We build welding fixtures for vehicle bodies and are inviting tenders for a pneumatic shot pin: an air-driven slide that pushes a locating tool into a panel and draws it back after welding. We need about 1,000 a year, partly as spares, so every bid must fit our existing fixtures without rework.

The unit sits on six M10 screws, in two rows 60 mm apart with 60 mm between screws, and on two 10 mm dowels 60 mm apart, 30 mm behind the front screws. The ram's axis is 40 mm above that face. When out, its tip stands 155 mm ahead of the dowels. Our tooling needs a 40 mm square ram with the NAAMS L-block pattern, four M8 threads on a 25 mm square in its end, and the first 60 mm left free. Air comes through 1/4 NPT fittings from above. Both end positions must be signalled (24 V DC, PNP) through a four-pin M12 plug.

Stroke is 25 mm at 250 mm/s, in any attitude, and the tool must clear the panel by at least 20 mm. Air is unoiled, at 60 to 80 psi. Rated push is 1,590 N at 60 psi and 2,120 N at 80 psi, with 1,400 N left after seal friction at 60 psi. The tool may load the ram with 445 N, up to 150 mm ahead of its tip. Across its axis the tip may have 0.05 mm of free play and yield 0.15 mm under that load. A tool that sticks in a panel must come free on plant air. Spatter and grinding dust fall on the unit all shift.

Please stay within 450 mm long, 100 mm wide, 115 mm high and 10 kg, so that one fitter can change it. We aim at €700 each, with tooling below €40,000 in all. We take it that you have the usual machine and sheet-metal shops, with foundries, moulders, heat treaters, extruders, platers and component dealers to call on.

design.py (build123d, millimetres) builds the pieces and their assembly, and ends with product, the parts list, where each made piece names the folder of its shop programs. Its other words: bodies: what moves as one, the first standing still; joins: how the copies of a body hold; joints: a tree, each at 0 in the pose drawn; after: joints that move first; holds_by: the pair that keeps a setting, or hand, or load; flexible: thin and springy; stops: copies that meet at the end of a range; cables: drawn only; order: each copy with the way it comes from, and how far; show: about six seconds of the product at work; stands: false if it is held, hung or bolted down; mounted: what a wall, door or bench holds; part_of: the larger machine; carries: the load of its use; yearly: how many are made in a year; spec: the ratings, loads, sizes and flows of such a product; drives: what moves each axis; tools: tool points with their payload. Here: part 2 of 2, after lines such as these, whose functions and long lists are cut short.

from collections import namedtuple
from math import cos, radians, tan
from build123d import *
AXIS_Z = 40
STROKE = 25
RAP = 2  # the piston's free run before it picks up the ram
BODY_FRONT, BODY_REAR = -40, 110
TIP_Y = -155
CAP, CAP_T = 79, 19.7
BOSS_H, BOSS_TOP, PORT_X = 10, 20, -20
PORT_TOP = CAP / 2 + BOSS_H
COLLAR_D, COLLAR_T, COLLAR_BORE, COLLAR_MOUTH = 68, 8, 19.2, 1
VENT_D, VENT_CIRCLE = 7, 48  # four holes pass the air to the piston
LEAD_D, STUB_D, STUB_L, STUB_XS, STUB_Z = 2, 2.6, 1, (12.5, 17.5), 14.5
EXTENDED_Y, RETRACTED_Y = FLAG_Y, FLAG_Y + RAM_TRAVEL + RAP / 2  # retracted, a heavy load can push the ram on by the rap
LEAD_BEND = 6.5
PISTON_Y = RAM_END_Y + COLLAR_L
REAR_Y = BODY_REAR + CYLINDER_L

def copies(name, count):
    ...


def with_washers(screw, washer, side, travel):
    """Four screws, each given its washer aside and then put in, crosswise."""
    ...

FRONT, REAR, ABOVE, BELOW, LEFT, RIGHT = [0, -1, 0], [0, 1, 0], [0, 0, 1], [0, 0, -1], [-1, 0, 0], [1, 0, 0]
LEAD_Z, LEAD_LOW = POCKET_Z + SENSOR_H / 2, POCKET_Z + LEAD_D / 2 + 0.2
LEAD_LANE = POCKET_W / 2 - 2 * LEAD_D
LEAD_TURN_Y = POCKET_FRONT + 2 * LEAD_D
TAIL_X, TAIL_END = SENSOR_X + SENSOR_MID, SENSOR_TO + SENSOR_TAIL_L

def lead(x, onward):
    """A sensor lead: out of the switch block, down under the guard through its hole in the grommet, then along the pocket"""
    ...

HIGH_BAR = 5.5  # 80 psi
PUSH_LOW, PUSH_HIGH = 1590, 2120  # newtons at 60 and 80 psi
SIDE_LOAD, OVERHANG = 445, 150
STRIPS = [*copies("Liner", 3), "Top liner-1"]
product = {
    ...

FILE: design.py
    "stops": [
        {"joint": "piston", "at": 0, "between": ["Stop collar-1", "Bumper-1"]},
        {"joint": "piston", "at": STROKE, "between": ["Piston-1", "Bumper-2"]},
        {"joint": "rap", "at": 0, "between": ["Stop collar-1", "Piston-1"]},
        {"joint": "rap", "at": RAP, "between": ["Coupler-1", "Piston-1"]},
    ],
    "drives": [{"joint": "piston", "by": ["Tube-1", "Piston-1"], "rated": PUSH_LOW, "peak": PUSH_HIGH, "speed": 250, "brake": False}],
    "tools": [{"on": "Ram-1", "at": [0, TIP_Y, AXIS_Z], "payload_kg": 45.4}],
    # Air: 4.1 to 5.5 bar from the cell's 5/2 valve; the rear port extends, the front port retracts. The cell's stop exhausts it.
    # Rail: 24 V DC (10 to 30), 0.3 A at most, from a fused port of the cell's controller to pins 1 (+) and 3 (0 V) of the switch block's M12 plug.
    # Sensor head-1 (extended): first two-core lead, to the block's amplifier, PNP output on pin 4.
    # Sensor head-2 (retracted): second two-core lead, round the flag slot, PNP output on pin 2.
    "cables": [
        lead(STUB_XS[0], [([TAIL_X, EXTENDED_Y + TAIL_END, LEAD_Z], FRONT)]),
        lead(STUB_XS[1], [([LEAD_LANE, EXTENDED_Y, LEAD_Z], FRONT), ([LEAD_LANE, LEAD_TURN_Y + 2 * LEAD_BEND, LEAD_Z], FRONT),
                          ([LEAD_LANE - 2 * LEAD_BEND, LEAD_TURN_Y, LEAD_Z], LEFT), ([2 * LEAD_BEND - TAIL_X, LEAD_TURN_Y, LEAD_Z], LEFT),
                          ([-TAIL_X, LEAD_TURN_Y + 2 * LEAD_BEND, LEAD_Z], REAR), ([-TAIL_X, RETRACTED_Y - TAIL_END, LEAD_Z], REAR)]),
    ],
    "order": [
        {"put": ["Body-1"]},
        # The strips go in together, sucked on to a collapsed mandrel against its shoulder, clear of the walls. The mandrel stands on
        # a jig that takes the body by its mounting face and dowel holes; it opens to the gauged ram plus the play until the epoxy has cured.
        {"group": "liner", "steps": [{"put": STRIPS[:1]}, *[{"put": [strip], "from": FRONT, "travel": 160} for strip in STRIPS[1:]]]},
        {"put": ["@liner"], "from": FRONT, "travel": 160},
        {"put": ["Adapter pin-1"], "from": REAR, "travel": 15},
        {"put": ["Ram-1"], "from": FRONT, "travel": 185},  # ram, bore, wiper and all seals are greased for life with a PTFE cylinder grease
        {"group": "adapter", "steps": [
            {"put": ["Seal adapter-1"]},
            {"put": ["Ram seal-1"], "from": FRONT, "travel": 15},
            {"put": ["Adapter seal-1"], "from": REAR, "travel": 15}]},
        {"put": ["@adapter"], "from": REAR, "travel": 60},
        {"group": "front cap", "steps": [
            {"put": ["Front cap-1"]},
            {"put": ["Tube seal-1"], "from": REAR, "travel": 15},
            {"put": ["Bumper-1"], "from": REAR, "travel": 15}]},
        {"put": ["@front cap"], "from": REAR, "travel": 60},
        {"group": "piston", "steps": [
            {"put": ["Piston-1"]},
            {"put": ["Wear ring-1"], "from": REAR, "travel": 35},
            {"put": ["Piston seal-1"], "from": FRONT, "travel": 15},
            {"put": ["Piston seal-2"], "from": REAR, "travel": 15}]},
        {"group": "coupler", "steps": [
            {"put": ["Coupler-1"]},
            {"put": ["Stud seal-1"], "from": FRONT, "travel": 65},
            {"put": ["@piston"], "from": FRONT, "travel": 80},
            {"put": ["Stop collar-1"], "from": FRONT, "travel": 50}]},
        {"put": ["@coupler"], "from": REAR, "travel": 40},  # 150 N m with removable thread locker, the square ram held by its tip
        {"put": ["Tube-1"], "from": REAR, "travel": 90},
        {"group": "rear cap", "steps": [
            {"put": ["Rear cap-1"]},
            {"put": ["Tube seal-2"], "from": FRONT, "travel": 15},
            {"put": ["Bumper-2"], "from": FRONT, "travel": 15}]},
        {"put": ["@rear cap"], "from": REAR, "travel": 25},
        *with_washers("Tie bolt", "Lock washer", REAR, 150),  # 16.3 N m
        {"put": ["Flag sleeve-1"], "from": ABOVE, "travel": 35},
        {"put": ["Flag screw-1"], "from": ABOVE, "travel": 45},  # this and every later screw without a lock washer takes removable thread locker
        {"put": copies("Sensor head", 2), "from": ABOVE, "travel": 20},
        {"put": copies("Sensor screw", 4), "from": ABOVE, "travel": 25},
        {"put": ["Switch block-1"], "from": ABOVE, "travel": 20},
        {"put": ["Switch screw-1"], "from": ABOVE, "travel": 35},
        {"put": ["Grommet-1"], "path": [[0, -7, 0], [0, 0, 25]]},  # pushed back over the two leads, against the pocket's wall
        {"group": "cover", "steps": [{"put": ["Cover plate-1"]}, {"put": copies("Guard nut", 2), "from": BELOW, "travel": 10}]},
        {"put": ["@cover"], "path": [[0, -16, 0], [0, 0, 25]]},  # laid on the body and slid into the grommet's groove
        {"put": copies("Cover screw", 4), "from": ABOVE, "travel": 35},
        {"put": ["Switch guard-1"], "from": ABOVE, "travel": 30},
        {"put": copies("Guard screw", 2), "from": ABOVE, "travel": 25},
        {"group": "wiper", "steps": [{"put": ["Wiper-1"]}, {"put": copies("Wiper spacer", 4), "from": FRONT, "travel": 10}]},
        {"put": ["@wiper"], "from": FRONT, "travel": 125},
        {"put": ["Wiper retainer-1"], "from": FRONT, "travel": 125},
        *with_washers("Wiper screw", "Wiper washer", FRONT, 130),
        {"put": ["Shroud-1"], "from": ABOVE, "travel": 100},
        {"put": copies("Shroud screw", 4)[:2], "from": LEFT, "travel": 40},
        {"put": copies("Shroud screw", 4)[2:], "from": RIGHT, "travel": 40},
    ],
    "show": 2 * [
        {"move": {"piston": RAP, "rap": RAP}, "seconds": 0.2},  # the ram stays on its stop until the piston strikes the coupler's head
        {"move": {"piston": STROKE}, "seconds": 0.6},
        {"move": {"piston": STROKE}, "seconds": 0.6},
        {"move": {"piston": RAP}, "seconds": 0.6},  # the ram reaches its stop first
        {"move": {"piston": 0, "rap": 0}, "seconds": 0.2},  # and the piston closes up to hold it there
        {"move": {"piston": 0}, "seconds": 0.8},
    ],
    "carries": [{"on": ["Ram-1"], "newtons": SIDE_LOAD}],
    "stands": False,
    "mounted": ["Body-1"],
    "part_of": "welding fixture",
    "spec": {
        "size": [90, 400.5, 103],
        "grams": 8200,
        "volts": 24,
        # The NPT fittings wedge in NPSF ports
        "mates": [["Body-1", "M10"], ["Ram-1", "M8"], ["Front cap-1", "1/4 NPT"], ["Rear cap-1", "1/4 NPT"]],
        "work": [{"drive": "piston", "by": "fluid", "out": "piston", "travel": STROKE, "newtons": 1400, "rated": PUSH_LOW}],
        "loads": [{"on": "Ram-1", "newtons": SIDE_LOAD, "way": BELOW, "at": [0, TIP_Y - OVERHANG, AXIS_Z]},
                  {"joint": "piston", "newtons": PUSH_HIGH}, {"in": "Tube-1", "bar": HIGH_BAR}],
        "flows": [
            {"of": "air", "bar": HIGH_BAR, "bore": 6, "in": [PORT_X, REAR_Y - CAP_T / 2, AXIS_Z + PORT_TOP - 2], "out": [0, REAR_Y - CAP_T, AXIS_Z]},
            {"of": "air", "bar": HIGH_BAR, "bore": 6, "in": [-PORT_X, BODY_REAR + CAP_T / 2, AXIS_Z + PORT_TOP - 2], "out": [0, PISTON_Y - COLLAR_T / 2, AXIS_Z + VENT_CIRCLE / 2]},
        ],
    },
}
